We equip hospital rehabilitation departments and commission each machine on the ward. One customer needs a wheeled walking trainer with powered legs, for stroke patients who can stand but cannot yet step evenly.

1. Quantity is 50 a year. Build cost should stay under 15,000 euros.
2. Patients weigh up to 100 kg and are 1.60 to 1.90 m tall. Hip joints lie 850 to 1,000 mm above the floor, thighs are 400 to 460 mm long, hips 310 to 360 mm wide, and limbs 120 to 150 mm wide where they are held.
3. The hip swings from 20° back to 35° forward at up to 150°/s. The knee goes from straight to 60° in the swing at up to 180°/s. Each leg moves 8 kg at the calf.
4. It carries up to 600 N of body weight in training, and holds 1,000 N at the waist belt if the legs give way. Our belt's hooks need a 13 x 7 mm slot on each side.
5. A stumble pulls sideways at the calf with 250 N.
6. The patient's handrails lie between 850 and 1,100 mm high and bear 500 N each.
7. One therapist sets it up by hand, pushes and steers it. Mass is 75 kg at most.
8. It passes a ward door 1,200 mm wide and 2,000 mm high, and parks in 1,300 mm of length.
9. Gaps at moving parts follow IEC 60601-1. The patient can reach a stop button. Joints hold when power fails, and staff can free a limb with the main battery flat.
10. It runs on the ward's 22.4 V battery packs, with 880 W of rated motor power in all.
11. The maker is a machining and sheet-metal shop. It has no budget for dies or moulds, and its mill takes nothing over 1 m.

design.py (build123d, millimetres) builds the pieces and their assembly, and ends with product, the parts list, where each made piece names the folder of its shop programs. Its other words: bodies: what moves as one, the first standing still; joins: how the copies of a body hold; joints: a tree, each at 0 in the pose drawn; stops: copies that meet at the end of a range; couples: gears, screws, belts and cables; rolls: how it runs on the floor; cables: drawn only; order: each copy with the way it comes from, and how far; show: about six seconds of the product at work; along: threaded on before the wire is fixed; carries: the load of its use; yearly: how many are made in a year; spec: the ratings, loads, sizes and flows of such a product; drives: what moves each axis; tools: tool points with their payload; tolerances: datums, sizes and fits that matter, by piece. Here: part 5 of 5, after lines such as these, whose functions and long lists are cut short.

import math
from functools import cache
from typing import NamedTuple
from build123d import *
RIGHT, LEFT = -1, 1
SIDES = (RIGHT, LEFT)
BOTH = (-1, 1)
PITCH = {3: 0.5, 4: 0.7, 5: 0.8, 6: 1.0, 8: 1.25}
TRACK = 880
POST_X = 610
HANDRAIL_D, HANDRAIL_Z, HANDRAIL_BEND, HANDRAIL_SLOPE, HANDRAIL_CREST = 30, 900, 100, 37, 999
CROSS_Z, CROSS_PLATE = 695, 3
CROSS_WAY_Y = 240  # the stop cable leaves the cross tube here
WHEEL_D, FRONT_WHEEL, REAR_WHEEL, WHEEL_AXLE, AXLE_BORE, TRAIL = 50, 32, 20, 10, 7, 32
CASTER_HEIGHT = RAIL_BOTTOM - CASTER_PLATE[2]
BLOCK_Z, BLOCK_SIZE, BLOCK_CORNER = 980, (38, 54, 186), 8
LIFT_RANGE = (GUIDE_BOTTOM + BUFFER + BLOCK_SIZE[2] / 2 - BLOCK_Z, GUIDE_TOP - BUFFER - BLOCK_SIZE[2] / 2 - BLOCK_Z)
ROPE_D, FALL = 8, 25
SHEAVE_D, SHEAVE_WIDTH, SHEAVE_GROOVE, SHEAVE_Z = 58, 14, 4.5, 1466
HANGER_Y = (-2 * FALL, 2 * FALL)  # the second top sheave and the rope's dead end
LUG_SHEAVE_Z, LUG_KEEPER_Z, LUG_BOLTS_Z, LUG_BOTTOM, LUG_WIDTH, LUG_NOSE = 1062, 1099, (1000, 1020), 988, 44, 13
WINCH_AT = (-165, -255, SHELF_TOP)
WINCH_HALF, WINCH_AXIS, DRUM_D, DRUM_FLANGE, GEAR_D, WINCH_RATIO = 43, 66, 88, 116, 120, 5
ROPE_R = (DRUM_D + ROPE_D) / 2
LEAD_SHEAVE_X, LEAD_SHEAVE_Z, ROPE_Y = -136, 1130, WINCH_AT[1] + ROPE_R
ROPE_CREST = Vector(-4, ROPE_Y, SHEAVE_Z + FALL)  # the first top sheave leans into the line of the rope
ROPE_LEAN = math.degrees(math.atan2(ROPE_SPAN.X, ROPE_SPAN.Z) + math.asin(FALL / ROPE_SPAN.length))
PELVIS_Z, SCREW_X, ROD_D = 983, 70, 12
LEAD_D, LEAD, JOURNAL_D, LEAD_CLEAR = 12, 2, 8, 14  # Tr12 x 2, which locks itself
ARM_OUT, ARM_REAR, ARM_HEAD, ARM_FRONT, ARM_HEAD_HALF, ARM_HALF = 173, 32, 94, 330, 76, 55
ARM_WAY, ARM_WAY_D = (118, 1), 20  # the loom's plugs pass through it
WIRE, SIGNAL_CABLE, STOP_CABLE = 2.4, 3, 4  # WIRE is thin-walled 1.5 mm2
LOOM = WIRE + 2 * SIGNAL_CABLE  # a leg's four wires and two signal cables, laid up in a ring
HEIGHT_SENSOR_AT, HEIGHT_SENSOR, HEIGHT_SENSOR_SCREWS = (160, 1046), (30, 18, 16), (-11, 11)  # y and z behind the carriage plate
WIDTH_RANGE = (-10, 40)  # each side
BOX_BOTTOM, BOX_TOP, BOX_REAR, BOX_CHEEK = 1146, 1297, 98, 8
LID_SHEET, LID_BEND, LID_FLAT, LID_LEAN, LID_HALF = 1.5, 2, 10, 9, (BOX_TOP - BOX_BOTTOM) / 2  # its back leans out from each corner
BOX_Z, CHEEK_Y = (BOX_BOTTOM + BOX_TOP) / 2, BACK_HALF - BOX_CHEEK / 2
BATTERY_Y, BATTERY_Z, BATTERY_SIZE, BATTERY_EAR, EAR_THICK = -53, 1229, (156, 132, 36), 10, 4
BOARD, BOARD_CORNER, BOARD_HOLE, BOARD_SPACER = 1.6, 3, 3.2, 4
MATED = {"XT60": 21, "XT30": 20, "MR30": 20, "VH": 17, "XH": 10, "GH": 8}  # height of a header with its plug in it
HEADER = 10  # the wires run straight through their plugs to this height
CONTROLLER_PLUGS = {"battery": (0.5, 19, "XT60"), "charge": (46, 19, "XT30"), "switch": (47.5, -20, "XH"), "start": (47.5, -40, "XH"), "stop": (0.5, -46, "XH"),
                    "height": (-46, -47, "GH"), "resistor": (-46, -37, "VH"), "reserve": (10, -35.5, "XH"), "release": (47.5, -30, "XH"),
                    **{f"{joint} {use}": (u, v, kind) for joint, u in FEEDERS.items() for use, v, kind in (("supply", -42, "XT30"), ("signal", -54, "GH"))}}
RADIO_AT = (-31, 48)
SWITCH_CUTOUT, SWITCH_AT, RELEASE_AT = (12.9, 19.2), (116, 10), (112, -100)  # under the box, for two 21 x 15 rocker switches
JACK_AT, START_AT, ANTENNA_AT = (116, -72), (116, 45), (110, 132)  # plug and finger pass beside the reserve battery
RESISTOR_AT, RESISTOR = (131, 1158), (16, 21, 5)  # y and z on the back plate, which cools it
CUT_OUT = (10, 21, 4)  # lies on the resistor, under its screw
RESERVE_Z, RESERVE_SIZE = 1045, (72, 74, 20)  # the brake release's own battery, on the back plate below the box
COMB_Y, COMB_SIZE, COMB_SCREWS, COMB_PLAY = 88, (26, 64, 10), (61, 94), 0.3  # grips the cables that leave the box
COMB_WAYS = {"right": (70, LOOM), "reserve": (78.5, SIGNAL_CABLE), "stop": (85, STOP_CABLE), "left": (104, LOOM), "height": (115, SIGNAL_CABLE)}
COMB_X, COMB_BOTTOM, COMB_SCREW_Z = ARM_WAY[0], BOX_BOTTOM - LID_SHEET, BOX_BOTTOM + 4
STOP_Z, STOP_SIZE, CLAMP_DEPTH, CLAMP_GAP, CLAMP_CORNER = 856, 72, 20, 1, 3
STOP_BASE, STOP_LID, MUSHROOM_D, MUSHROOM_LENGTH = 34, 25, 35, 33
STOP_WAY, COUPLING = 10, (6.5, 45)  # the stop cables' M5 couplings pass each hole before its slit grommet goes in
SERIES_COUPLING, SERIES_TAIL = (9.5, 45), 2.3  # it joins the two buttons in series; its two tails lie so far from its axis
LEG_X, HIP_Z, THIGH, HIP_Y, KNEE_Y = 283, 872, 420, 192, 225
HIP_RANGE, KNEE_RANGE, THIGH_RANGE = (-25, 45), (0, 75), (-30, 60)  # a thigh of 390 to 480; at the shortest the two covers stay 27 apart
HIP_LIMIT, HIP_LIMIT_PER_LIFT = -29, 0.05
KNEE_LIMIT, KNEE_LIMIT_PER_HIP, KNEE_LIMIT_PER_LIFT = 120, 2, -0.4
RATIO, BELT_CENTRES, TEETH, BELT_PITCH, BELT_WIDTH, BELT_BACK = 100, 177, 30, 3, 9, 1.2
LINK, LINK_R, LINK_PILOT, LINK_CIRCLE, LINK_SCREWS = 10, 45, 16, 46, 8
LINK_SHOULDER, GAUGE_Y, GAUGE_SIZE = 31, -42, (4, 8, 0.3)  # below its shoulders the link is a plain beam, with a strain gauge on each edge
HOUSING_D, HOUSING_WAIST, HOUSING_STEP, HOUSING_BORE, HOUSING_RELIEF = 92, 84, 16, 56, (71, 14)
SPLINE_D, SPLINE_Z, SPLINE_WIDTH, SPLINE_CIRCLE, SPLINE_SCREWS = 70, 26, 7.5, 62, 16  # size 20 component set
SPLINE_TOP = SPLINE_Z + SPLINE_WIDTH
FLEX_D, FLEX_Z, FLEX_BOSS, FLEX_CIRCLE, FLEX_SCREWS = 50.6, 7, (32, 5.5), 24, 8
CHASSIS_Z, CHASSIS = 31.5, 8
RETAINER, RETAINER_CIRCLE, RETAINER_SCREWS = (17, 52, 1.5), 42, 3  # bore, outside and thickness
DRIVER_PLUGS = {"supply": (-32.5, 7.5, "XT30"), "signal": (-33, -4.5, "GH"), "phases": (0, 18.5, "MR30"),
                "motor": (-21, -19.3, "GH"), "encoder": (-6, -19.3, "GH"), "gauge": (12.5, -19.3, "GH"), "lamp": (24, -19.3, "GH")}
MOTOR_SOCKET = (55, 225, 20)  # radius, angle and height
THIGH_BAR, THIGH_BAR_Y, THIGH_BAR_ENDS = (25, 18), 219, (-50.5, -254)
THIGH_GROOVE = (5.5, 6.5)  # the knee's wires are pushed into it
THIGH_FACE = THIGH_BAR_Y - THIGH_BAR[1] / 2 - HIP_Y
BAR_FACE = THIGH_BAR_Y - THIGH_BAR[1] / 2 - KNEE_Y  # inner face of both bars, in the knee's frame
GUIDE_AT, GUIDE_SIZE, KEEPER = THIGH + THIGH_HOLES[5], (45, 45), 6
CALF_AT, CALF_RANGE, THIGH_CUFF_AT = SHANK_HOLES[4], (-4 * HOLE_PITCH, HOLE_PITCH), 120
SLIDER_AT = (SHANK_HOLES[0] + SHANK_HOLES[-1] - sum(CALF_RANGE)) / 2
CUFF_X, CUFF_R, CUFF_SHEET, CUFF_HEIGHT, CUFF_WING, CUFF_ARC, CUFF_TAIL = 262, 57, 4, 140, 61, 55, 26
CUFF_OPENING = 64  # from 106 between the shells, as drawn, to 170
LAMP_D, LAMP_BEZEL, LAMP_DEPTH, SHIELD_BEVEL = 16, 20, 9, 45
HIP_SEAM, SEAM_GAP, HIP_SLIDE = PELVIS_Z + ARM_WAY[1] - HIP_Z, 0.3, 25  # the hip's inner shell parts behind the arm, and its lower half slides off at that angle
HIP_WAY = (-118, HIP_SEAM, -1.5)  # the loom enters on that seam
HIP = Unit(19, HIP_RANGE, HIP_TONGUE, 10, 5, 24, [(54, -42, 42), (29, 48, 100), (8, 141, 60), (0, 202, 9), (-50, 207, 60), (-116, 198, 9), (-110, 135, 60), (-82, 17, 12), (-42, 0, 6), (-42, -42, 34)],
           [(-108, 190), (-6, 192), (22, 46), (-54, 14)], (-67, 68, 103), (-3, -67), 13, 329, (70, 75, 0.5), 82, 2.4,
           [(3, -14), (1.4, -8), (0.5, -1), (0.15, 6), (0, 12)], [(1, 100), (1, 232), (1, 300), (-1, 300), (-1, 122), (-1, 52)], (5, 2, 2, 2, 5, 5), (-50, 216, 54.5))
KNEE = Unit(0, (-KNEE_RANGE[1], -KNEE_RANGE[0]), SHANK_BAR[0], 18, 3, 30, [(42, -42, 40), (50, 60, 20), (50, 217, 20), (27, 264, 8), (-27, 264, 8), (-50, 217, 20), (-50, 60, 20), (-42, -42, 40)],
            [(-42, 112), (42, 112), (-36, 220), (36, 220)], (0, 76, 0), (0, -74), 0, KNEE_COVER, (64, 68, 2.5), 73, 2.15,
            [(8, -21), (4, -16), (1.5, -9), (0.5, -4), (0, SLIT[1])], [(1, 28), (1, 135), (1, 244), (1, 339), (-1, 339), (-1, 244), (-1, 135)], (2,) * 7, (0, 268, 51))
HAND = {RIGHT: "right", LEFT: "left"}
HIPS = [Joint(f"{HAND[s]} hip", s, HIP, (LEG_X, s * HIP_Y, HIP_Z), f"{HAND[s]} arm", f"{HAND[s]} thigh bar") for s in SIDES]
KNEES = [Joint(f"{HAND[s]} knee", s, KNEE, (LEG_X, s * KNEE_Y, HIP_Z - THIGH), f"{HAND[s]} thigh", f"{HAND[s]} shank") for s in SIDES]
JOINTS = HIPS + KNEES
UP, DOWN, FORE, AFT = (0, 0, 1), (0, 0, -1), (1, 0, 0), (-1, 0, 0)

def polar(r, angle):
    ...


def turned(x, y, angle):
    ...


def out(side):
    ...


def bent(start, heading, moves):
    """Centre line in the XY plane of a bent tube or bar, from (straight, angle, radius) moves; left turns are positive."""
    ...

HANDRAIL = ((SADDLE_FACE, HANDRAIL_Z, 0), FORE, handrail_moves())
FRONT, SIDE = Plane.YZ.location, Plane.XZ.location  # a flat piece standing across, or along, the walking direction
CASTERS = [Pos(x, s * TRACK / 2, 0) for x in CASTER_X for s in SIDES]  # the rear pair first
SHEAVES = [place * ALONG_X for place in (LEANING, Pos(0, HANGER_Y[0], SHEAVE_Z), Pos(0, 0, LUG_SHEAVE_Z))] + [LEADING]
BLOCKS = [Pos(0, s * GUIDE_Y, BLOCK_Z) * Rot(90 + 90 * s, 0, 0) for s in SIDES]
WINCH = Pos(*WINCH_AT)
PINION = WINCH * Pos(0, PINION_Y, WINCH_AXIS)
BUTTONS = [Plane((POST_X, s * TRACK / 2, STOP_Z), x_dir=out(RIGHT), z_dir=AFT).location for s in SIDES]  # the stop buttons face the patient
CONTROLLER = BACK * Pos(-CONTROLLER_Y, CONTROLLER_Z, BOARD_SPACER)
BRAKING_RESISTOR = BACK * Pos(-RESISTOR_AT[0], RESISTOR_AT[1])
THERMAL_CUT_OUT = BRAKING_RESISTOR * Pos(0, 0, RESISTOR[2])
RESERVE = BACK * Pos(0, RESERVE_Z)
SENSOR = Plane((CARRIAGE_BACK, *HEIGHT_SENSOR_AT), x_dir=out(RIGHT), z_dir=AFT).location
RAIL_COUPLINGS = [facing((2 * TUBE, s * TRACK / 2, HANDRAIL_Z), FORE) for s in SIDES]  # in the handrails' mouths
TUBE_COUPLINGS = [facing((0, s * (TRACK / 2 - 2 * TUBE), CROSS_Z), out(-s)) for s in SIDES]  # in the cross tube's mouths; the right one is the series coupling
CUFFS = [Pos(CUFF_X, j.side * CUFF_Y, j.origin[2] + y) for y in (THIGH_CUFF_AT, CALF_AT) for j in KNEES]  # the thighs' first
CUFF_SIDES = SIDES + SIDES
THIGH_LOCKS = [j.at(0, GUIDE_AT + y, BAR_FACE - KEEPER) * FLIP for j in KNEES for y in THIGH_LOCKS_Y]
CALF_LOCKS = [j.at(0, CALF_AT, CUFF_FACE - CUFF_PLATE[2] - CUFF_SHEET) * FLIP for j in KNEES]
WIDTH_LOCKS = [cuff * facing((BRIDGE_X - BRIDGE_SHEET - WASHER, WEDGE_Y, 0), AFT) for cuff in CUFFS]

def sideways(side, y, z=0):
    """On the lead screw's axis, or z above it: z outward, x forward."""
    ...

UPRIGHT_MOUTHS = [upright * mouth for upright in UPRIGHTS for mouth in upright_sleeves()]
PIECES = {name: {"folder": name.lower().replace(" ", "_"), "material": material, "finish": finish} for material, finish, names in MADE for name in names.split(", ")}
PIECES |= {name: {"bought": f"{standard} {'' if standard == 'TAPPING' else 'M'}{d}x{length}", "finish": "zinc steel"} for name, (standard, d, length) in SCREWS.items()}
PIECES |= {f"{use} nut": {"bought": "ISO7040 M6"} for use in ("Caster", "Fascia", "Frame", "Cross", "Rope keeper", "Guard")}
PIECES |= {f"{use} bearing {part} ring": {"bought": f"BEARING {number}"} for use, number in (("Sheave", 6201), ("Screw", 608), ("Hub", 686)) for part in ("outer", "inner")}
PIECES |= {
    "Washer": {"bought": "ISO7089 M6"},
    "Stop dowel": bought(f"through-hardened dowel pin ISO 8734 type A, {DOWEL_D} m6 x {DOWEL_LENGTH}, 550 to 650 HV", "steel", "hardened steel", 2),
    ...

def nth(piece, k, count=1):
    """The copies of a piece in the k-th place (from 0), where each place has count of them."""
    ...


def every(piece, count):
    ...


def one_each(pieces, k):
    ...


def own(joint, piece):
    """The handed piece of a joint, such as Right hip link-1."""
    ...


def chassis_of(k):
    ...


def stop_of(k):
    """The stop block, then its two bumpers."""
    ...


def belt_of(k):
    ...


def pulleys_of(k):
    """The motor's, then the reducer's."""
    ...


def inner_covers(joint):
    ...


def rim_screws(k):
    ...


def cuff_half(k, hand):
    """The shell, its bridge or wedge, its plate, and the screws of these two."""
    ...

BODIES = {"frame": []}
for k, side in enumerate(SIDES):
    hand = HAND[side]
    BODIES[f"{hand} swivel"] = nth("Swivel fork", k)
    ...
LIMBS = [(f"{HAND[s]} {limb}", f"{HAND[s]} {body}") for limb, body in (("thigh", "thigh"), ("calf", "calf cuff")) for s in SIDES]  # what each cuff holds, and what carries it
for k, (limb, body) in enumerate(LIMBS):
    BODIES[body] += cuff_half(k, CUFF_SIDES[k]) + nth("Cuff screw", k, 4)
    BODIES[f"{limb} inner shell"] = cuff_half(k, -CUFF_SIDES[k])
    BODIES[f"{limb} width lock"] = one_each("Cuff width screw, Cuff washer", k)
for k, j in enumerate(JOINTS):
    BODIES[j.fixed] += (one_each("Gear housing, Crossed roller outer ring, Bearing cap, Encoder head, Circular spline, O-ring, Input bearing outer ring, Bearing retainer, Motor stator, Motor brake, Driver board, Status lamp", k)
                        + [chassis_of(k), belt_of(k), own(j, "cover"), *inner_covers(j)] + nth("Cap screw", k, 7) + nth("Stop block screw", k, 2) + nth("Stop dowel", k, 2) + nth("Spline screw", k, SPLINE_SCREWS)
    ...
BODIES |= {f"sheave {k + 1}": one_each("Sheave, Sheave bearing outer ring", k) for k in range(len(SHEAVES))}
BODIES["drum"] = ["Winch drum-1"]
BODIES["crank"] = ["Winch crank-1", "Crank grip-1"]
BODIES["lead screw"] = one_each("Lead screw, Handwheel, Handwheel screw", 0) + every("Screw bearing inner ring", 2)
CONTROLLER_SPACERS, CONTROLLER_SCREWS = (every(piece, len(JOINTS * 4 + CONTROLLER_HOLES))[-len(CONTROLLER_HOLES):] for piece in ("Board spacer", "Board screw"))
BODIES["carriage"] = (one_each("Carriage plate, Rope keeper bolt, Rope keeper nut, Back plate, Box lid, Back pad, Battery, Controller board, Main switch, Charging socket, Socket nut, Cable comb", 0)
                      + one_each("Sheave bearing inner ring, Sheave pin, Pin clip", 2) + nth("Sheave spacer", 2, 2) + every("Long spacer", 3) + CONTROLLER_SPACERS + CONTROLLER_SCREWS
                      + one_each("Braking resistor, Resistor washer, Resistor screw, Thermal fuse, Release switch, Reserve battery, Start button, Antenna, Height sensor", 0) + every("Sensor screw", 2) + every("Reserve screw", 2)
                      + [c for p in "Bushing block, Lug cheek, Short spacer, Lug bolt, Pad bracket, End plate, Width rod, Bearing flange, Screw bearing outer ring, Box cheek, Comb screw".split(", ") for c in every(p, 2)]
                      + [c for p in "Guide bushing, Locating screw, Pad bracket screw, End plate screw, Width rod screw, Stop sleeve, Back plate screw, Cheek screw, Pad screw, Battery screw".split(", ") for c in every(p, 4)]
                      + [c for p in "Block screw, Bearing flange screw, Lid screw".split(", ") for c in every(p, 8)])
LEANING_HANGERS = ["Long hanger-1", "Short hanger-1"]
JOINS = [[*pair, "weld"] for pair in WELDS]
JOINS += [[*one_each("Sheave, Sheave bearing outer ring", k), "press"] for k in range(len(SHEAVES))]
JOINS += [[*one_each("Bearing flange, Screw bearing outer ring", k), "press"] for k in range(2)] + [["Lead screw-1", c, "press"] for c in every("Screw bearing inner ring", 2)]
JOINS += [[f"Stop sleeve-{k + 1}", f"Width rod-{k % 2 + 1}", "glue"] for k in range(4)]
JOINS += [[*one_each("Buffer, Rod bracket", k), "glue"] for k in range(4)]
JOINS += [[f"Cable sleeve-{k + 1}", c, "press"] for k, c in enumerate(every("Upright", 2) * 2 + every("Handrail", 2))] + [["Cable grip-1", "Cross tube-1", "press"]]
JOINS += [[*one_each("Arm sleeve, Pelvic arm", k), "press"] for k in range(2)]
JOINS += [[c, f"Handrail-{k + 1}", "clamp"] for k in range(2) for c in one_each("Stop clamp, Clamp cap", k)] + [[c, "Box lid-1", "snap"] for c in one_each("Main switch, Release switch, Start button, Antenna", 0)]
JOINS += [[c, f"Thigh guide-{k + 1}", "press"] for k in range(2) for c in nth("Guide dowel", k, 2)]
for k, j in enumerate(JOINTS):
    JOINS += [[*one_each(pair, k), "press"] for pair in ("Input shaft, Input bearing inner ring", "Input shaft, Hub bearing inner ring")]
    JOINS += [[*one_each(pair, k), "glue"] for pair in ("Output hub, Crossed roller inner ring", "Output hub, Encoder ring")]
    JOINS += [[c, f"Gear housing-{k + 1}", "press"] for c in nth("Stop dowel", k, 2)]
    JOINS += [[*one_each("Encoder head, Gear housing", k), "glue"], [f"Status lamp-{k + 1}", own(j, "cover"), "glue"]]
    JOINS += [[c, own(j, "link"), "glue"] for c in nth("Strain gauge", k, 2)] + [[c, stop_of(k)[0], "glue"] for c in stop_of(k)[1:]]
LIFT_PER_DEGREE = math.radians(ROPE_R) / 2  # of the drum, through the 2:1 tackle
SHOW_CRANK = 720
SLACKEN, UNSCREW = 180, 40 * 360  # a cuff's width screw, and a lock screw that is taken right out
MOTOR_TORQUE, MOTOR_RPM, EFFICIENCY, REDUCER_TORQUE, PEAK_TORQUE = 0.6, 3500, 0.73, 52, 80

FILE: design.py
def axis(name, kind, on, moves, at, way, **more):
    return {"name": name, "type": kind, "on": on, "moves": moves, "at": list(at.position if isinstance(at, Location) else at), "axis": list(way), **more}


AXES = [
    axis("lift", "slide", "frame", "carriage", (0, 0, BLOCK_Z), UP, range=LIFT_RANGE),
    axis("drum", "hinge", "frame", "drum", WINCH * Pos(0, 0, WINCH_AXIS), AFT),
    axis("crank", "hinge", "frame", "crank", PINION, FORE, range=[z / LIFT_PER_DEGREE * WINCH_RATIO for z in LIFT_RANGE], holds_by=["Winch frame-1", "Winch crank-1"]),
    *[axis(f"sheave {k + 1}", "hinge", "carriage" if k == 2 else "frame", f"sheave {k + 1}", place, Plane(place).z_dir) for k, place in enumerate(SHEAVES)],
    axis("handwheel", "hinge", "carriage", "lead screw", sideways(RIGHT, 0), out(LEFT), range=[y * 360 / LEAD for y in WIDTH_RANGE]),
]
COUPLES = [
    {"follows": "drum", "drive": "crank", "ratio": 1 / WINCH_RATIO, "between": ["Winch drum-1", "Winch crank-1"], "unit": True},
    {"follows": "lift", "drive": "drum", "ratio": LIFT_PER_DEGREE, "drum": "Winch drum-1", "cable": True},
]
STOPS = [{"joint": "lift", "at": z, "between": ["Bushing block-1", buffer]} for z, buffer in zip(LIFT_RANGE, ("Buffer-1", "Buffer-3"))]
for k, side in enumerate(SIDES):
    hand, hip, knee, n = HAND[side], HIPS[k], KNEES[k], k + 1
    thigh_locks = [f"{hand} lower thigh lock", f"{hand} upper thigh lock"]
    AXES += [
        axis(f"{hand} swivel", "hinge", "frame", f"{hand} swivel", CASTERS[k] * Pos(0, 0, CASTER_HEIGHT - 10), UP),
        axis(f"{hand} rear wheel", "hinge", f"{hand} swivel", f"{hand} rear wheel", CASTERS[k] * Pos(-TRAIL, 0, WHEEL_D / 2), out(LEFT)),
        axis(f"{hand} front wheel", "hinge", "frame", f"{hand} front wheel", CASTERS[k + 2] * Pos(0, 0, WHEEL_D / 2), out(LEFT)),
        axis(f"{hand} width", "slide", "carriage", f"{hand} arm", sideways(side, ARM_OUT), out(side), range=WIDTH_RANGE),
        axis(hip.name, "hinge", hip.fixed, hip.moved, hip.origin, out(RIGHT), range=HIP_RANGE),
        *[axis(lock, "screw", body, lock, place, out(-side), pitch=PITCH[5], range=[0, UNSCREW], comes_out=True)
          for lock, body, place in zip([*thigh_locks, f"{hand} calf lock"], (hip.moved, hip.moved, knee.moved), [*THIGH_LOCKS[2 * k:2 * n], CALF_LOCKS[k]])],
        axis(f"{hand} thigh length", "slide", hip.moved, knee.fixed, knee.at(0, GUIDE_AT), DOWN, range=THIGH_RANGE, after=dict.fromkeys(thigh_locks, UNSCREW),
             holds_by=one_each("Keeper, Thigh bar", k)),
        axis(knee.name, "hinge", knee.fixed, knee.moved, knee.origin, out(LEFT), range=KNEE_RANGE),
        axis(f"{hand} calf cuff", "slide", knee.moved, f"{hand} calf cuff", knee.at(0, SLIDER_AT, BAR_FACE), UP, range=CALF_RANGE, after={f"{hand} calf lock": UNSCREW},
             holds_by=one_each("Cuff slider, Shank bar", k)),
    ]
    COUPLES.append({"follows": f"{hand} width", "drive": "handwheel", "ratio": LEAD / 360, "between": [f"{hand.capitalize()}-hand nut-1", "Lead screw-1"], **({"left": True} if side == LEFT else {})})
    for joint, ends, pairs in ((f"{hand} width", WIDTH_RANGE, [(f"Width bushing-{2 * n}", f"Pad bracket-{n}"), (f"Width bushing-{2 * n}", f"Stop sleeve-{2 * n}")]),
                               (f"{hand} thigh length", THIGH_RANGE, [(f"Keeper-{n}", c) for c in nth("Bar stop screw", 2 * k, 2)]),
                               (f"{hand} calf cuff", CALF_RANGE, [(f"Cuff slider-{n}", c) for c in nth("Bar stop screw", 2 * k + 1, 2)])):
        STOPS += [{"joint": joint, "at": end, "between": list(pair)} for end, pair in zip(ends, pairs)]
for k, (limb, body) in enumerate(LIMBS):
    inner, lock, grip = f"{limb} inner shell", f"{limb} width lock", one_each("Cuff width screw, Cuff bridge", k)
    AXES += [axis(f"{limb} width", "slide", body, inner, WIDTH_LOCKS[k], out(-CUFF_SIDES[k]), range=[0, CUFF_OPENING], after={lock: SLACKEN}, holds_by=one_each("Cuff washer, Cuff bridge", k)),
             axis(lock, "screw", body if CUFF_SIDES[k] == LEFT else inner, lock, WIDTH_LOCKS[k], AFT, pitch=PITCH[8], range=[0, SLACKEN])]
    STOPS += [{"joint": f"{limb} width", "at": end, "between": grip} for end in (0, CUFF_OPENING)]
DRIVES = []
for k, j in enumerate(JOINTS):
    way = out(RIGHT if j.unit is HIP else LEFT)
    AXES += [axis(f"{j.name} input", "hinge", j.fixed, f"{j.name} input", j.drive(z=SPLINE_TOP), way), axis(f"{j.name} rotor", "hinge", j.fixed, f"{j.name} rotor", j.drive(0, BELT_CENTRES, CHASSIS_Z), way)]
    COUPLES += [{"follows": f"{j.name} input", "drive": j.name, "ratio": -RATIO, "between": one_each("Wave generator, Flexspline", k), "unit": True},
                {"follows": f"{j.name} rotor", "drive": f"{j.name} input", "between": pulleys_of(k), "belt": belt_of(k)}]
    # 125:1 at the hip and 100:1 at the knee, at 73% for belt and reducer. The reducer sets the hip's rating, and the driver's current limit every peak.
    # Rotor and wave generator have 0.6 kg cm2 and hold 4 J at full speed; the brake ends that within 9 degrees of the knee, and then holds 60 N m, or 75 at the hip.
    # The controller sets the brakes when a joint is too fast to halt before the end of its range. Should that fail, a knee's bumper, with 170 mm2 loaded and about 47 N m a degree,
    # bears the 80 N m at 11 MPa, and takes the 4 J within 2.1 degrees at 100 N m with the brake, or within 3.1 at 150 N m without; the reducer bears 191 N m in such a stop.
    gearing = RATIO * TEETH / j.unit.teeth
    DRIVES.append({"joint": j.name, "by": one_each("Motor stator, Motor rotor", k), "rated": min(int(MOTOR_TORQUE * gearing * EFFICIENCY), REDUCER_TORQUE), "peak": PEAK_TORQUE,
                   "speed": MOTOR_RPM * 6 / gearing, "brake": True})


# ---- Order of assembly
def put(copies, way=None, travel=40, **more):
    copies = [copies] if isinstance(copies, str) else list(copies)
    return {"put": copies, **({"from": list(way), "travel": travel} if way else {}), **more}


def group(name, steps, way=None, travel=40):
    """Built aside, then put in as one."""
    return [{"group": name, "steps": steps}, put(f"@{name}", way, travel)]


def sheave_steps(k, way, travel=66, guard=None):
    """A sheave with its bearing and spacers goes between its cheeks, and the pin follows."""
    spacers, along = nth("Sheave spacer", k, 2), Plane(SHEAVES[k]).z_dir
    steps = [put(nth("Sheave", k)), put(one_each("Sheave bearing outer ring, Sheave bearing inner ring", k), along, 20), put(spacers[0], along, 20), put(spacers[1], -along, 20)]
    return [*group(f"sheave {k + 1}", steps + ([put(guard, along, 20)] if guard else []), way, travel), put(nth("Sheave pin", k), -along, 35), put(nth("Pin clip", k), -Plane(SHEAVES[k]).x_dir, 16)]


def drive_steps(k):
    """A hip or knee drive, from the output hub outward."""
    j = JOINTS[k]
    outward, inward, side_on = out(j.side), out(-j.side), j.drive(1).position - j.drive().position
    (wave_screw, *pulley_screws), (block, *bumpers), clips = nth("Set screw", k, 3), stop_of(k), nth("Shaft clip", k, 2)
    shaft = [put(nth("Input shaft", k)), put(nth("Wave generator", k), inward, 35), put(clips[0], -side_on, 15), put(wave_screw, side_on, 25),
             put(one_each("Hub bearing outer ring, Hub bearing inner ring", k), inward, 10)]
    chassis = [put(chassis_of(k)), put(one_each("Input bearing outer ring, Input bearing inner ring", k), outward, 15), *group(f"{j.name} input", shaft, inward, 40),
               put(clips[1], -side_on, 15), put(nth("Bearing retainer", k), outward, 20), put(nth("Retainer screw", k, RETAINER_SCREWS), outward, 15)]
    return [
        put(nth("Output hub", k)),
        put(one_each("Crossed roller outer ring, Crossed roller inner ring", k), inward, 20),
        put(nth("Gear housing", k), outward, 30),
        put(nth("Encoder ring", k), inward, 15), put(nth("Bearing cap", k), inward, 15), put(nth("Cap screw", k, 7), inward, 15),
        put(nth("Encoder head", k), inward, 15), put(block, inward, 15), put(nth("Stop block screw", k, 2), inward, 25), put(nth("Stop dowel", k, 2), inward, 25),
        put(bumpers, inward, 15), put(nth("Wave washer", k), outward, 35),
        put(nth("Flexspline", k), outward, 35), put(nth("Flexspline screw", k, FLEX_SCREWS), outward, 40),
        put(nth("Circular spline", k), outward, 15), put(nth("O-ring", k), outward, 10),
        *group(f"{j.name} chassis", chassis, outward, 40), put(nth("Spline screw", k, SPLINE_SCREWS), outward, 25),
        put(own(j, "link"), inward, 15), put(nth("Link screw", k, LINK_SCREWS), inward, 20), put(nth("Strain gauge", k, 2), inward, 10),
        *([put(nth("Hip block", k), inward, 55), put(nth("Hip block screw", k, 4), outward, 30)] if j.unit is HIP else
          [put(one_each("Thigh guide, Cuff post", k - 2), inward, 60), put(nth("Guide dowel", k - 2, 2), outward, 20), put(nth("Chassis screw", k - 2, 8), outward, 25)]),
        put(one_each("Motor stator, Motor rotor, Motor brake", k), inward, 60), put(nth("Motor screw", k, 4), outward, 20),
        put(pulleys_of(k), outward, 20), put(pulley_screws, side_on, 15),
        put(belt_of(k), in_place="wound"),  # an endless belt, lifted over the flanges with the motor slid in
        put(nth("Board spacer", k, 4), inward, 45), put(nth("Driver board", k), inward, 45), put(nth("Board screw", k, 4), inward, 45),
    ]


def cover_steps(k):
    """The two halves of a hip's inner shell slide in behind the arm, so the leg stays on when they come off."""
    j = JOINTS[k]
    outward, inward = out(j.side), out(-j.side)
    slides = turned(0, -70, HIP_SLIDE), turned(0, 70, HIP.tilt)
    inner = ([put(c, inward, 40) for c in inner_covers(j)] if j.unit is KNEE else
             [put(c, path=[[0, -j.side * 2.5, 0], [round(x), 0, round(z)], [0, -j.side * 25, 0]]) for c, (x, z) in zip(inner_covers(j), slides)])
    return [put(own(j, "cover"), outward, 75), put(nth("Post screw", k, 4), inward, 59), put(nth("Status lamp", k), outward, 15), *inner, put(rim_screws(k), inward, 40)]


def cuff_steps(k):
    """Each half is screwed together aside; the outer one goes onto the leg."""
    side, (cos, sin), halves = CUFF_SIDES[k], polar(1, CUFF_ARC), {}
    for hand in SIDES:
        (shell, back, plate, *fixings), normal = cuff_half(k, hand), (sin, -hand * cos, 0)
        steps = [put(back), put(shell, normal, 120), put(fixings[:4], normal, 15), put(plate, out(hand), 15), put(fixings[4:], out(-hand), 15)]
        halves[hand] = group(f"{HAND[hand]} half of cuff {k + 1}", steps, out(-side), 120)
    lock = [put(nth("Calf lock screw", k - 2), out(-side), 30)] if k > 1 else []
    return [*halves[side], put(nth("Cuff screw", k, 4), out(-side), 25), *lock, *halves[-side], put(nth("Cuff washer", k), AFT, 10), put(nth("Cuff width screw", k), AFT, 25)]


def leg_steps(k):
    outward, inward = out(SIDES[k]), out(-SIDES[k])
    knee = drive_steps(k + 2) + [put(nth("Shank bar", k), inward, 25), put(nth("Knee lap screw", k, 2), inward, 20), put(nth("Cuff slider", k), DOWN, 150)]
    return [*drive_steps(k), put(nth("Thigh spacer", k), DOWN, 45), put(nth("Thigh bar", k), outward, 25), put(nth("Hip lap screw", k, 2), inward, 50),
            *group(KNEES[k].name, knee, outward, 40), put(nth("Keeper", k), inward, 15), put(nth("Keeper screw", k, 4), inward, 15),
            put(nth("Bar stop screw", k, 4), inward, 15), put(nth("Thigh lock screw", k, 2), inward, 20), *cover_steps(k + 2), *cuff_steps(k), *cuff_steps(k + 2)]


def block_steps(k):
    """Each bushing is greased and pushed in flush, its hole toward the locating screw."""
    steps, block = [put(nth("Bushing block", k))], Plane(BLOCKS[k])
    for end, bushing, screw in zip(BOTH, nth("Guide bushing", k, 2), nth("Locating screw", k, 2)):
        steps += [put(bushing, block.z_dir * end, 50), put(screw, block.y_dir, 15)]
    return steps


def arm_steps(k):
    outward = out(SIDES[k])
    return [put(nth("Pelvic arm", k)), put(nth("Width bushing", k, 2), outward, 60), put(nth("Flange screw", k, 12)[:8], outward, 20), put(nth("Arm sleeve", k), outward, 15)]


def nut_steps(k):
    """Each nut is spun along its half of the lead screw, as far as the other, and only then bolted to its arm."""
    side = SIDES[k]
    return [put(f"{HAND[side].capitalize()}-hand nut-1", out(side), 180, lead=-side * LEAD, at=list(sideways(side, 0).position)), put(nth("Flange screw", k, 12)[8:], out(side), 20)]


def end_steps(k):
    outward = out(SIDES[k])
    return [put(nth("Stop sleeve", k, 2), outward, 70), put(nth("End plate", k), outward, 50), put(nth("End plate screw", k, 2), FORE, 70), put(nth("Width rod screw", k, 2), outward, 25),
            *group(f"screw bearing {k + 1}", [put(nth("Bearing flange", k)), put(one_each("Screw bearing outer ring, Screw bearing inner ring", k), out(-SIDES[k]), 15)], outward, 50),
            put(nth("Bearing flange screw", k, 4), outward, 20)]


CARRIAGE_STEPS = [
    put("Carriage plate-1"), *[step for k, side in enumerate(SIDES) for step in group(f"{HAND[side]} block", block_steps(k), AFT)], put(every("Block screw", 8), FORE, 25),
    put(every("Pad bracket", 2), FORE), put(every("Pad bracket screw", 4), AFT, 25), put("Height sensor-1", AFT), put(every("Sensor screw", 2), AFT, 30),
    put(every("Short spacer", 2), AFT), put("Lug cheek-1", AFT), put(every("Long spacer", 3), AFT), put("Lug cheek-2", AFT),
    put(every("Lug bolt", 2), AFT, 45), put("Rope keeper bolt-1", FORE, 40), put("Rope keeper nut-1", AFT, 15), *sheave_steps(2, out(LEFT)),
    put("Lead screw-1", out(RIGHT), 450),
    *[step for k, side in enumerate(SIDES) for step in group(f"{HAND[side]} arm", arm_steps(k), out(side), 280)],
    put(every("Width rod", 2), out(RIGHT), 680), *nut_steps(0), *nut_steps(1), *end_steps(0), *end_steps(1),
    put("Handwheel-1", out(RIGHT), 100), put("Handwheel screw-1", FORE, 20),
    *group("back plate", [put("Back plate-1"), put(every("Box cheek", 2), AFT), put(every("Cheek screw", 4), FORE, 15)], FORE, 240),
    put(every("Back plate screw", 4), FORE, 20),
    put("Battery-1", AFT, 60), put(every("Battery screw", 4), AFT, 50), put("Reserve battery-1", AFT, 30), put(every("Reserve screw", 2), AFT, 50),
    put(CONTROLLER_SPACERS, AFT, 50), put("Controller board-1", AFT, 50), put(CONTROLLER_SCREWS, AFT, 50),
    *[put(c, AFT, 50) for c in one_each("Braking resistor, Thermal fuse, Resistor washer, Resistor screw", 0)],
    put("Cable comb-1", AFT, 50), put(every("Comb screw", 2), AFT, 50),
    *group("lid", [put("Box lid-1"), put(one_each("Main switch, Release switch, Charging socket, Start button, Antenna", 0), DOWN, 25), put("Socket nut-1", UP, 15)], AFT, 60),
    put(nth("Lid screw", 0, 4), DOWN, 10), put(nth("Lid screw", 1, 4), UP, 10),
    put(every("Guide rod", 2), UP, 260),
    put(nth("Rod bracket", 0, 2), DOWN), put(nth("Guide rod screw", 0, 2), DOWN, 80), put(nth("Rod bracket", 1, 2), UP), put(nth("Guide rod screw", 1, 2), UP, 80),
    put(nth("Buffer", 0, 2), UP, 15), put(nth("Buffer", 1, 2), DOWN, 15),
]
ORDER = [
    put(every("Base rail", 2)), put(every("Caster plate", 4), DOWN), put(every("Crush sleeve", 8), UP),
    *group("portal", [put("Top beam-1"), put("Top tube-1", UP), put(every("Hanger", 4) + LEANING_HANGERS, DOWN), put("Fairlead-1", out(RIGHT)), put(every("Upright", 2), DOWN), put(every("Saddle", 2), DOWN),
                      put("Beam web-1", out(RIGHT)), put("Beam web-2", out(LEFT)), put("Lead arm-1", AFT), put(every("Lead cheek", 2), AFT)], UP),
    put(every("Frame bolt", 4), UP, 50), put(every("Frame nut", 4), DOWN, 15), put(nth("Cable sleeve", 0, 2), FORE, 10), put("Cable sleeve-3", out(LEFT), 10), put("Cable sleeve-4", out(RIGHT), 10),
    *[put(f"Upright sleeve-{k + 1}", [round(v) for v in Plane(mouth).z_dir]) for k, mouth in enumerate(UPRIGHT_MOUTHS)],
    *group("cross tube", [put("Cross tube-1"), put("Cross plate-1", out(RIGHT)), put("Cross plate-2", out(LEFT)), put("Series coupling-1", out(RIGHT), 100), put("Cable coupling-3", out(LEFT), 100)], FORE),
    *[step for k, side in enumerate(SIDES) for step in (put(nth("Washer", k, 2), out(side), 10), put(nth("Cross bolt", k, 2), out(side), 50), put(nth("Cross nut", k, 2), out(-side), 15))],
    *group("shelf", [put("Shelf-1"), put(["Shelf rim-1", "Shelf inner rim-1"], DOWN), put(nth("Saddle", 3, 2), FORE)], AFT),
    *group("push bar", [put("Push bar-1"), put(nth("Saddle", 4, 2), FORE)], AFT),
    *[step for k, side in enumerate(SIDES) for step in group(f"{HAND[side]} handrail", [put(nth("Handrail", k)), put(f"Saddle-{k + 3}", DOWN), put(f"Saddle-{k + 5}", AFT),
                                                              put(nth("Cable coupling", k), AFT, 100)], (1, 0, 1))],
    put(nth("Frame bolt", 1, 4), UP, 50), put(nth("Frame nut", 1, 4), DOWN, 15), put(nth("Frame bolt", 1, 8), FORE, 50), put(nth("Frame nut", 1, 8), AFT, 15),
    *[put(one_each(unit, k), DOWN) for unit in ("Swivel plate, Swivel fork, Rear wheel", "Rigid fork, Front wheel") for k in range(2)],
    put(every("Caster bolt", 16), UP, 20), put(every("Caster nut", 16), DOWN, 10),
    *sheave_steps(0, out(LEFT)), *sheave_steps(1, DOWN), put("Thimble-1", DOWN, 80), put("Sheave pin-5", AFT, 35), put("Pin clip-5", UP, 16),
    *sheave_steps(3, AFT, 80, "Lead guard-1"), put(every("Guard bolt", 2), out(RIGHT)), put(every("Guard nut", 2), out(LEFT), 15),
    put("Fascia-1", FORE), put("Rear fascia-1", AFT), put(every("Fascia bolt", 3), FORE, 50), put(every("Fascia nut", 3), AFT, 15),
    put(one_each("Winch frame, Winch drum, Winch crank, Crank grip", 0), AFT, 200), put(every("Winch screw", 4), DOWN, 45),
    put("Cable grip-1", UP, 10), put(nth("Cable sleeve", 2, 2), AFT, 10),
    *[step for k, side in enumerate(SIDES) for step in (
        *group(f"{HAND[side]} stop box", [put(nth("Stop clamp", k)), put(one_each("Stop box, Stop lid, Stop button", k), AFT), put(nth("Stop box screw", k, 2), FORE, 30)], AFT),
        put(nth("Clamp cap", k), FORE), put(nth("Clamp screw", k, 4), FORE, 30))],
    *group("carriage", CARRIAGE_STEPS, FORE, 120),
    *[step for k, side in enumerate(SIDES) for step in (put(nth("Washer", k + 1, 4), out(side), 10), put(nth("Hex bolt", k, 4), out(side), 45))],
    *[step for k, side in enumerate(SIDES) for step in (*group(f"{HAND[side]} leg", leg_steps(k), out(side), 30), put(nth("Leg screw", k, 4), out(-side), 25), *cover_steps(k),
                                                        put(nth("Belt anchor", k), FORE, 60), put(nth("Anchor screw", k, 2), out(-side), 20))],
    put("Back pad-1", FORE, 200), put(every("Pad screw", 4), AFT, 25),
]

# ---- Cables
# Supply rails
#   BAT      22.4 V, 50 A      LiFePO4 pack with its protection board, 80 A for 10 s, against 46 A rated and 74 A peak; it reaches nothing but fuses. The charging socket joins it through a 5 A fuse and a diode
#   KEY      22.4 V, 2 A       BAT behind a 3 A fuse and the main switch; feeds the stop circuit and each board's converter
#   SAFE     22.4 V, 1.3 A     KEY behind two force-guided relays in series; feeds the power relays' coils and FEED, and does not go out to the joints
#   FEED     22 V, 4 x 0.3 A   SAFE behind a transistor of the controller's and a diode for each joint, so that no cable can feed it back; for the precharge, the bridges' gates and the brakes
#   DRIVE    22.4 V, 4 x 15 A  BAT behind each leg's 30 A main fuse and power relay and each joint's blade fuse; 11 A rated to each motor, 16 A peak at the hip and 20 A at the knee
#   DUMP     27 V, 4 A         each leg's DRIVE behind a 5 A fuse, which also guards the leg's clamp, and a diode
#   RELEASE  24 V, 1 A         the reserve battery behind a 1.5 A fuse, a diode and the release switch; it needs no other rail, and while it is on the controller keeps the drives off
#   LOGIC    5 V, 1 A          a step-down converter on each board; controllers, CAN, encoders and lamps, with a 3.3 V regulator behind it
# Loads and inputs
#   driver boards           each has its own two 1.5 mm2 wires for DRIVE, on XT30 plugs (15 A, 30 A peak), and a 5-core cable for KEY, FEED, RELEASE and CAN
#   hip and knee motors     three-phase bridge on the joint's driver board, by three 1.5 mm2 wires on an MR30 plug (15 A, 30 A peak); there are no fans
#   brakes                  0.25 A from FEED through a 100 V transistor on the driver, or from RELEASE through the joint's lamp button; they close when it fails, and the driver reads the coil's voltage
#   Hall sensors, encoder   the driver's motor plug, by a 9-core cable that they share with the brake
#   output encoder          the driver's SSI plug, by a 6-core cable
#   strain gauges           the driver's bridge amplifier, by one 7-pole plug; each half bridge's screened 3-core lead crosses the joint on its axis
#   status lamp and button  the driver's 4-pole lamp plug, by a 4-core cable
#   stop buttons            each has one NC contact for each force-guided relay, in series with the other button's, and the controller reads both circuits; 4-core cables through handrails, uprights and cross tube, the last one coiled for the lift
#   start button            pulls these relays in, if both had dropped, and then starts and pauses the walk; two wires
#   release switch          two wires; the reserve battery has a 2-core cable
#   braking resistor        the controller's chopper, from 27 V on DUMP; two wires, with the thermal fuse in one
#   height sensor           the controller's I2C plug, by a 4-core cable; it gives the lift for knee_limit
#   antenna                 the controller's radio, by a coaxial lead
BLACK, GREY, RED = "black rubber", "#8c8c8c rubber", "#c0281e rubber"
HIP_RUNS = {  # corners in the joint's frame, between a device and its plug
    "phases": [(-66, 90, -3.8), (-66, 114, -3.8), (-84, 118, -3.8)], "motor": [(-56, 112, 8), (-77, 122, 8)], "encoder": [(-17, 50, 2), (-38, 50, 2)],
    "lamp": [(-50, 216, 0), (-42, 130, 0)]}
KNEE_RUNS = {
    "phases": [(-36, 94.5, -6), (-36, 136, -6)], "motor": [(-16, 75, 8), (-24, 95, 8), (-46, 108, 8), (-43, 141, 8)], "encoder": [],
    "lamp": [(0, 271, 35), (28, 271, 35), (28, 271, -2), (46, 63, 4)]}
GAUGE_LEAD_Z = -LINK - 0.7


def spot(place, x=0, y=0, z=0):
    return (place * Pos(x, y, z)).position


def run(radius, *stretches):
    """Points and headings along (body, corner, corner, ...) stretches; each corner is rounded to the radius."""
    way = [(body, Vector(p)) for body, *corners in stretches for p in corners]
    headings = [(b - a).normalized() for (_, a), (_, b) in zip(way, way[1:])]
    through = [(*way[0], headings[0])]
    for (body, corner), before, after in zip(way[1:], headings, headings[1:] + headings[-1:]):
        back = radius * math.tan(math.radians(before.get_angle(after)) / 2)
        for point, heading in ((corner - before * back, before), (corner + after * back, after)):
            if (point - through[-1][1]).length > 1:
                through.append((body, point, heading))
    return through


def coil(body, place, radius, pitch, turns):
    """Right-handed turns about the place's z, from its x."""
    helix = place * Edge.make_helix(pitch, pitch * turns, radius)
    return [(body, helix @ (k / 4 / turns), helix % (k / 4 / turns)) for k in range(4 * turns + 1)]


def cable(d, finish, through):
    return {"d": d, "finish": finish, "through": [[body, [round(v, 2) for v in point], [round(v, 3) for v in heading]] for body, point, heading in through]}


def lead(d, finish, *stretches):
    return cable(d, finish, run(3 * d + 0.2, *stretches))


def beside(corners, offset):
    """The corners of a wire that keeps its place in a bundle; offset lies square to the first stretch."""
    corners = [Vector(p) for p in corners]
    headings = [(b - a).normalized() for a, b in zip(corners, corners[1:])]
    points = [corners[0] + offset]
    for corner, before, after in zip(corners[1:], headings, headings[1:] + headings[-1:]):
        offset = offset - before * (offset.dot(before + after) / before.dot(before + after))
        points.append(corner + offset)
    return points


def through_plug(board, plug, x=0, y=0):
    """Where a wire meets its header, and where it leaves the mated plug."""
    u, v, kind = plug
    return [spot(board, u + x, v + y, BOARD + height) for height in (min(HEADER, MATED[kind]), MATED[kind])]


def controller_plug(name, rise, x=0, y=0):
    """A controller's header, and the corner that far over its plug."""
    header, back = through_plug(CONTROLLER, CONTROLLER_PLUGS[name], x, y)
    return [header, back + Vector(AFT) * rise]


def through_comb(name, down_to):
    return [Vector(COMB_X, COMB_WAYS[name][0], z) for z in (COMB_BOTTOM + COMB_SIZE[2] + 5, down_to)]


def driver_plug(joint, name, level, x=0, y=0):
    """The corner over a driver's plug, at that z of the joint, and its header."""
    u, v, _ = DRIVER_PLUGS[name]
    return [spot(joint.driver(), u + x, v + y, CHASSIS_Z - BOARD_SPACER - level), through_plug(joint.driver(), DRIVER_PLUGS[name], x, y)[0]]


def joint_cables(j):
    runs = HIP_RUNS if j.unit is HIP else KNEE_RUNS
    at = {name: [j.at(*p).position for p in corners] for name, corners in runs.items()}
    along_board = Plane(j.driver()).x_dir

    def to_motor(name):
        level = runs[name][0][2]
        return [*driver_plug(j, name, level)[::-1], *at[name], at[name][-1] + Vector(out(j.side)) * (MOTOR_SOCKET[2] - level)]

    def from_gauge(s):
        edge = s * (j.unit.tongue / 2 + 0.8)
        on_link = [(edge, GAUGE_Y - 2, -LINK / 2), (edge, GAUGE_Y + 6, GAUGE_LEAD_Z), (edge, -LINK_SHOULDER, GAUGE_LEAD_Z), (0.6 * s, -6, GAUGE_LEAD_Z)]
        return (j.moved, *[j.at(*p).position for p in on_link]), (j.fixed, j.at(0.6 * s, 10, GAUGE_LEAD_Z).position, *driver_plug(j, "gauge", GAUGE_LEAD_Z, x=1.25 * s * j.side))

    return [*[lead(WIRE, BLACK, (j.fixed, *beside(to_motor("phases"), along_board * k * (WIRE + 0.2)))) for k in (-1, 0, 1)],
            lead(SIGNAL_CABLE, GREY, (j.fixed, *to_motor("motor"))),
            lead(2, GREY, (j.fixed, j.drive(0, HOUSING_D / 2, 2).position, *at["encoder"], *driver_plug(j, "encoder", 2))),
            *[lead(1, "#c08030 plastic", *from_gauge(s)) for s in BOTH],
            lead(2, BLACK, (j.fixed, spot(j.at(*j.unit.lamp), z=-LAMP_DEPTH), *at["lamp"], *driver_plug(j, "lamp", runs["lamp"][-1][2])))]


def leg_cables(side):
    """A leg's loom hangs free between comb and arm for the width's travel. The knee's half goes on, with one bight under the hip and one for the thigh's length."""
    k = SIDES.index(side)
    hip, knee, way_z = HIPS[k], KNEES[k], PELVIS_Z + ARM_WAY[1]
    groove_x, groove_z = (THIGH_GROOVE[1] - THIGH_BAR[0]) / 2, THIGH_FACE + THIGH_BAR[1] / 2
    under = 1120 if side == RIGHT else 1095
    trunk = [*through_comb(HAND[side], under), *[(COMB_X, side * y, z) for y, z in ((55, under), (55, 1050), (135, 1050), (135, way_z), (HIP_Y + HIP_WAY[2], way_z))],
             hip.at(HIP_WAY[0] + 14, *HIP_WAY[1:]).position]
    groove = [hip.at(groove_x, y, groove_z).position for y in (THIGH_BAR_ENDS[0] - 7, THIGH_BAR_ENDS[1] - 3)]
    bight = [hip.at(*p).position for p in ((-25, -55, groove_z), (-44, -38, 30), (-56, -57, 27), (-58, -46, 0), (-48, -27, 0), (-56, 6, 0), (-82, 40, -1))]
    in_knee = [knee.at(*p).position for p in ((-51, 177, -6), (-53, 83, -9))]
    leads = []
    for n, (d, colour, use, pole, rise, level) in enumerate(((WIRE, RED, "supply", 2.5, 11, -5), (SIGNAL_CABLE, GREY, "signal", 0, 13, 3), (WIRE, BLACK, "supply", -2.5, 11, -5))):
        for joint, start in ((hip, 0), (knee, 180)):
            loom = controller_plug(f"{joint.name} {use}", rise, pole) + beside(trunk, Vector(polar((LOOM - SIGNAL_CABLE) / 2, start + side * (30 + 60 * n))))
            stretches = [("carriage", *loom[:6]), (hip.fixed, *loom[6:])]
            if joint is knee:
                place = Vector(polar(1.6, 60 + 120 * n))
                up, down = beside(groove[::-1] + bight, place), beside(groove + in_knee, place)
                stretches += [(hip.fixed, *up[:2:-1]), (hip.moved, *up[2:0:-1], down[1]), (knee.fixed, *down[2:])]
            leads.append(lead(d, colour, *stretches, (joint.fixed, *driver_plug(joint, use, level if joint is hip else -11, y=pole))))
    return leads


def rope():
    """Three turns on the drum, straight up to the lead sheave, over the two sheaves under the top beam, round the carriage's sheave and up to the eye on the thimble."""
    rise = LEAD_SHEAVE_X - FALL
    turns = coil("drum", Plane((rise - 3.6 * ROPE_D, WINCH_AT[1], WINCH_AT[2] + WINCH_AXIS), x_dir=out(LEFT), z_dir=FORE).location, ROPE_R, ROPE_D, 3)
    top, bottom, eye = ROPE_CREST.Z, LUG_SHEAVE_Z - FALL, HANGER_Y[1] + FALL
    return turns[:-1] + run(FALL, ("frame", turns[-1][1], (rise, ROPE_Y, LEAD_SHEAVE_Z + FALL * math.tan(math.radians(ROPE_LEAN) / 2)), ROPE_CREST, (0, -FALL, top)),
                            ("carriage", (0, -FALL, bottom), (0, FALL, bottom)),
                            ("frame", (0, FALL, top), (0, eye, top), (0, eye, SHEAVE_Z - FALL), (0, FALL + ROPE_D, SHEAVE_Z - FALL)))


def stop_cables():
    """Each length is drawn into its own tube before the frame is bolted up, and then coupled; the uprights' keep to a corner, clear of the crush sleeves.

    In the cross tube a link from the series coupling takes in the left button, and the last length goes up to the box.
    """
    radius, rise, lengths = 12.5, CROSS_WAY_Y + 30, []
    for side, button, rail_end, tube_end in zip(SIDES, BUTTONS, RAIL_COUPLINGS, TUBE_COUPLINGS):
        y, corner = side * TRACK / 2, side * (TRACK / 2 + 9)
        rail = Pos(0, y, 0) * SIDE * bent(*HANDRAIL)
        bends = [(rail @ f, -(rail % f)) for f in (k / 40 for k in range(17, 3, -1))] + [(spot(rail_end, z=COUPLING[1]), Vector(AFT))]
        lengths += [run(radius, ("frame", spot(button, z=CLAMP_DEPTH + STOP_BASE + STOP_LID - 42), (POST_X, y, STOP_Z), (POST_X, y, STOP_Z + 30))) + [("frame", *p) for p in bends],
                    run(radius, ("frame", spot(rail_end), (-9, y, HANDRAIL_Z), (-9, corner, HANDRAIL_Z - 26), (-9, corner, CROSS_Z + 26), (0, corner, CROSS_Z), spot(tube_end)))]
    joint, far = (spot(place, z=COUPLING[1]) for place in TUBE_COUPLINGS)
    tail, ahead = Vector(SERIES_TAIL, 0, 0), Vector(0, COUPLING[1], 0)
    link = run(radius, ("frame", joint + tail, joint + tail + ahead, (7, -200, CROSS_Z), (7, CROSS_WAY_Y + 20, CROSS_Z), (0, CROSS_WAY_Y + 70, CROSS_Z), far))
    lower, upper = (coil(body, Pos(-13, CROSS_WAY_Y + 15, CROSS_Z + z), 13, 12, 6) for body, z in (("frame", 45), ("carriage", 117)))
    from_box = controller_plug("stop", 19) + through_comb("stop", 1120) + [(80, COMB_WAYS["stop"][0], 1120)]
    return [*lengths, link,
            run(radius, ("frame", joint - tail, joint - tail + ahead, (0, CROSS_WAY_Y - 40, CROSS_Z - 9), (0, CROSS_WAY_Y, CROSS_Z - 9),
                         (0, CROSS_WAY_Y, lower[0][1].Z - 2), lower[0][1]))[:-1]
            + lower[:-1] + upper[:-1] + run(radius, ("carriage", upper[-1][1], (0, rise, upper[-1][1].Z + 2), (0, rise, 1120), *from_box[::-1]))]


def box_cables():
    """The cables of height sensor and reserve battery, the antenna's lead, the braking resistor's loop through its thermal fuse, and both leads of battery, switches, start button and charging socket."""
    side, floor = BATTERY_Y + BATTERY_SIZE[0] / 2, BOX_BOTTOM - LID_SHEET
    sensor, radio = spot(SENSOR, HEIGHT_SENSOR[0] / 2, 0, HEIGHT_SENSOR[2] / 2), spot(CONTROLLER, *RADIO_AT, BOARD + 3)
    way, reserve = COMB_WAYS["height"][0], spot(RESERVE, -RESERVE_SIZE[0] / 2, 10, RESERVE_SIZE[2] / 2)
    runs = [(SIGNAL_CABLE, GREY, controller_plug("height", 12) + through_comb("height", 1105) + [(sensor.X, way, 1105), (sensor.X, way, sensor.Z), sensor]),
            (1.2, BLACK, [(*ANTENNA_AT, floor + 9), (*ANTENNA_AT, floor + 13), (99, ANTENNA_AT[1], floor + 22), (99, ANTENNA_AT[1], BOX_Z), (105, radio.Y, radio.Z), radio]),
            (SIGNAL_CABLE, BLACK, controller_plug("reserve", 12) + through_comb("reserve", 1128) + [(reserve.X, COMB_WAYS["reserve"][0], z) for z in (1108, reserve.Z)] + [reserve]),
            (1.6, BLACK, controller_plug("resistor", 8, x=2) + [spot(BRAKING_RESISTOR, 6.5, 8, z) for z in (30, RESISTOR[2])]),
            (1.6, BLACK, [spot(THERMAL_CUT_OUT, *p) for p in ((-6.5, 8, 0), (-6.5, 8, 12), (-2, -8, 12), (-2, -8, CUT_OUT[2]))]),
            (1.6, BLACK, controller_plug("resistor", 8, x=-2) + [spot(THERMAL_CUT_OUT, -2, 8, z) for z in (25, CUT_OUT[2])])]
    for s, colour in zip(BOTH, (RED, BLACK)):
        battery, switch, start, charge = (controller_plug(name, rise, y=s * gap) for name, rise, gap in (("battery", 14, 3.6), ("switch", 6.5 + 1.5 * s, 1.3), ("start", 6.5 + 1.5 * s, 1.3), ("charge", 9 + 1.5 * s, 2.5)))
        release = controller_plug("release", 11.4 + s, y=1.3 * s)
        (x, _, _), (u, _, _), jack = switch[1], charge[1], JACK_AT[1] - 1.5 * s
        runs += [(4, colour, [*battery, (104.5, side, battery[0].Z + 16)]),
                 (1.6, RED, [*switch, (x, side + 6, floor + 55), (x, side + 6, floor + 14.5), (x, SWITCH_AT[1] + 3.9, floor + 14.5)]),
                 (1.6, GREY, [*start, (x, START_AT[1], floor + 18)]),
                 (2, colour, [*charge, (u, side + 9, BOX_Z), (u, side + 9, floor + 10.5), (u, jack, floor + 10.5), (JACK_AT[0] - 3, jack, floor + 10.5)]),
                 (1.6, RED, [*release, *[(release[1].X, y, floor + z) for y, z in ((side + 6, 45), (side + 6, 14.5), (RELEASE_AT[1] + 3.9, 14.5))]])]
    return [lead(d, colour, ("carriage", *corners)) for d, colour, corners in runs]


def all_cables():
    return [cable(ROPE_D, "#1c1c1c fabric", rope()), *[cable(STOP_CABLE, GREY, length) for length in stop_cables()], *box_cables(), *[c for s in SIDES for c in leg_cables(s)], *[c for j in JOINTS for c in joint_cables(j)]]


def hip_limit(lift=LIFT_RANGE[1]):
    """How far the controller lets a hip extend; without a reading from the height sensor it takes the top of the lift."""
    return max(HIP_RANGE[0], HIP_LIMIT + HIP_LIMIT_PER_LIFT * lift, -(KNEE_LIMIT + KNEE_LIMIT_PER_LIFT * lift) / KNEE_LIMIT_PER_HIP)


def knee_limit(hip, lift=LIFT_RANGE[1]):
    """How far it lets that hip's knee bend."""
    return min(KNEE_RANGE[1], KNEE_LIMIT + KNEE_LIMIT_PER_HIP * hip + KNEE_LIMIT_PER_LIFT * lift)


def stride(right_hip, right_knee, left_hip, left_knee, roll):
    lift, move = SHOW_CRANK / WINCH_RATIO * LIFT_PER_DEGREE, {"roll": roll}
    for hand, hip, knee in (("right", right_hip, right_knee), ("left", left_hip, left_knee)):
        hip = max(hip, hip_limit(lift))
        move |= {f"{hand} hip": hip, f"{hand} knee": min(knee, knee_limit(hip, lift))}
    return {"move": move, "seconds": 0.6, "steady": True}


product = {
    "name": "Wheeled gait rehabilitation exoskeleton",
    "yearly": 50,
    "pieces": PIECES,
    "bodies": BODIES,
    "joins": JOINS,
    "joints": AXES,
    "stops": STOPS,
    "couples": COUPLES,
    "drives": DRIVES,
    "tools": [{"on": f"Cuff slider-{k + 1}", "at": list(CUFFS[k + 2].position), "payload_kg": 8} for k in range(2)],
    "rolls": {"along": list(FORE), "wheels": [[f"{HAND[s]} {end} wheel", f"{end.capitalize()} wheel-{k + 1}"] for end in ("rear", "front") for k, s in enumerate(SIDES)]},
    "cables": all_cables(),
    "order": ORDER,
    # Each drive's stop block, cap and housing are screwed up dry, their two dowel holes are drilled and reamed through all three, and they stay a set; so do thigh guide and knee chassis.
    "tolerances": {"together": [["Thigh guide", "Knee chassis"], ["Bearing cap", "Gear housing"], *[[block, under] for block in ("Stop block", "Knee stop block") for under in ("Bearing cap", "Gear housing")]]},
    "carries": [*[{"on": [c], "newtons": 500} for c in every("Handrail", 2)], {"on": every("Belt anchor", 2), "newtons": 600}],
    "show": [{"move": {"crank": SHOW_CRANK, "handwheel": 1800}, "seconds": 1.6},
             stride(18, 60, -8, 5, 120), stride(30, 5, -18, 12, 360), stride(0, 5, 18, 60, 600), stride(-18, 12, 30, 5, 840),
             stride(18, 60, 0, 5, 1080), stride(30, 5, -18, 12, 1320), stride(0, 5, 18, 60, 1500), stride(0, 0, 0, 0, 1560)],
    "spec": {"grams": 69000,
             "volts": 22.4, "watts": 880,
             "loads": [{"on": anchor, "newtons": 500, "way": list(DOWN)} for anchor in every("Belt anchor", 2)]},  # a patient of 100 kg whose legs give way
}
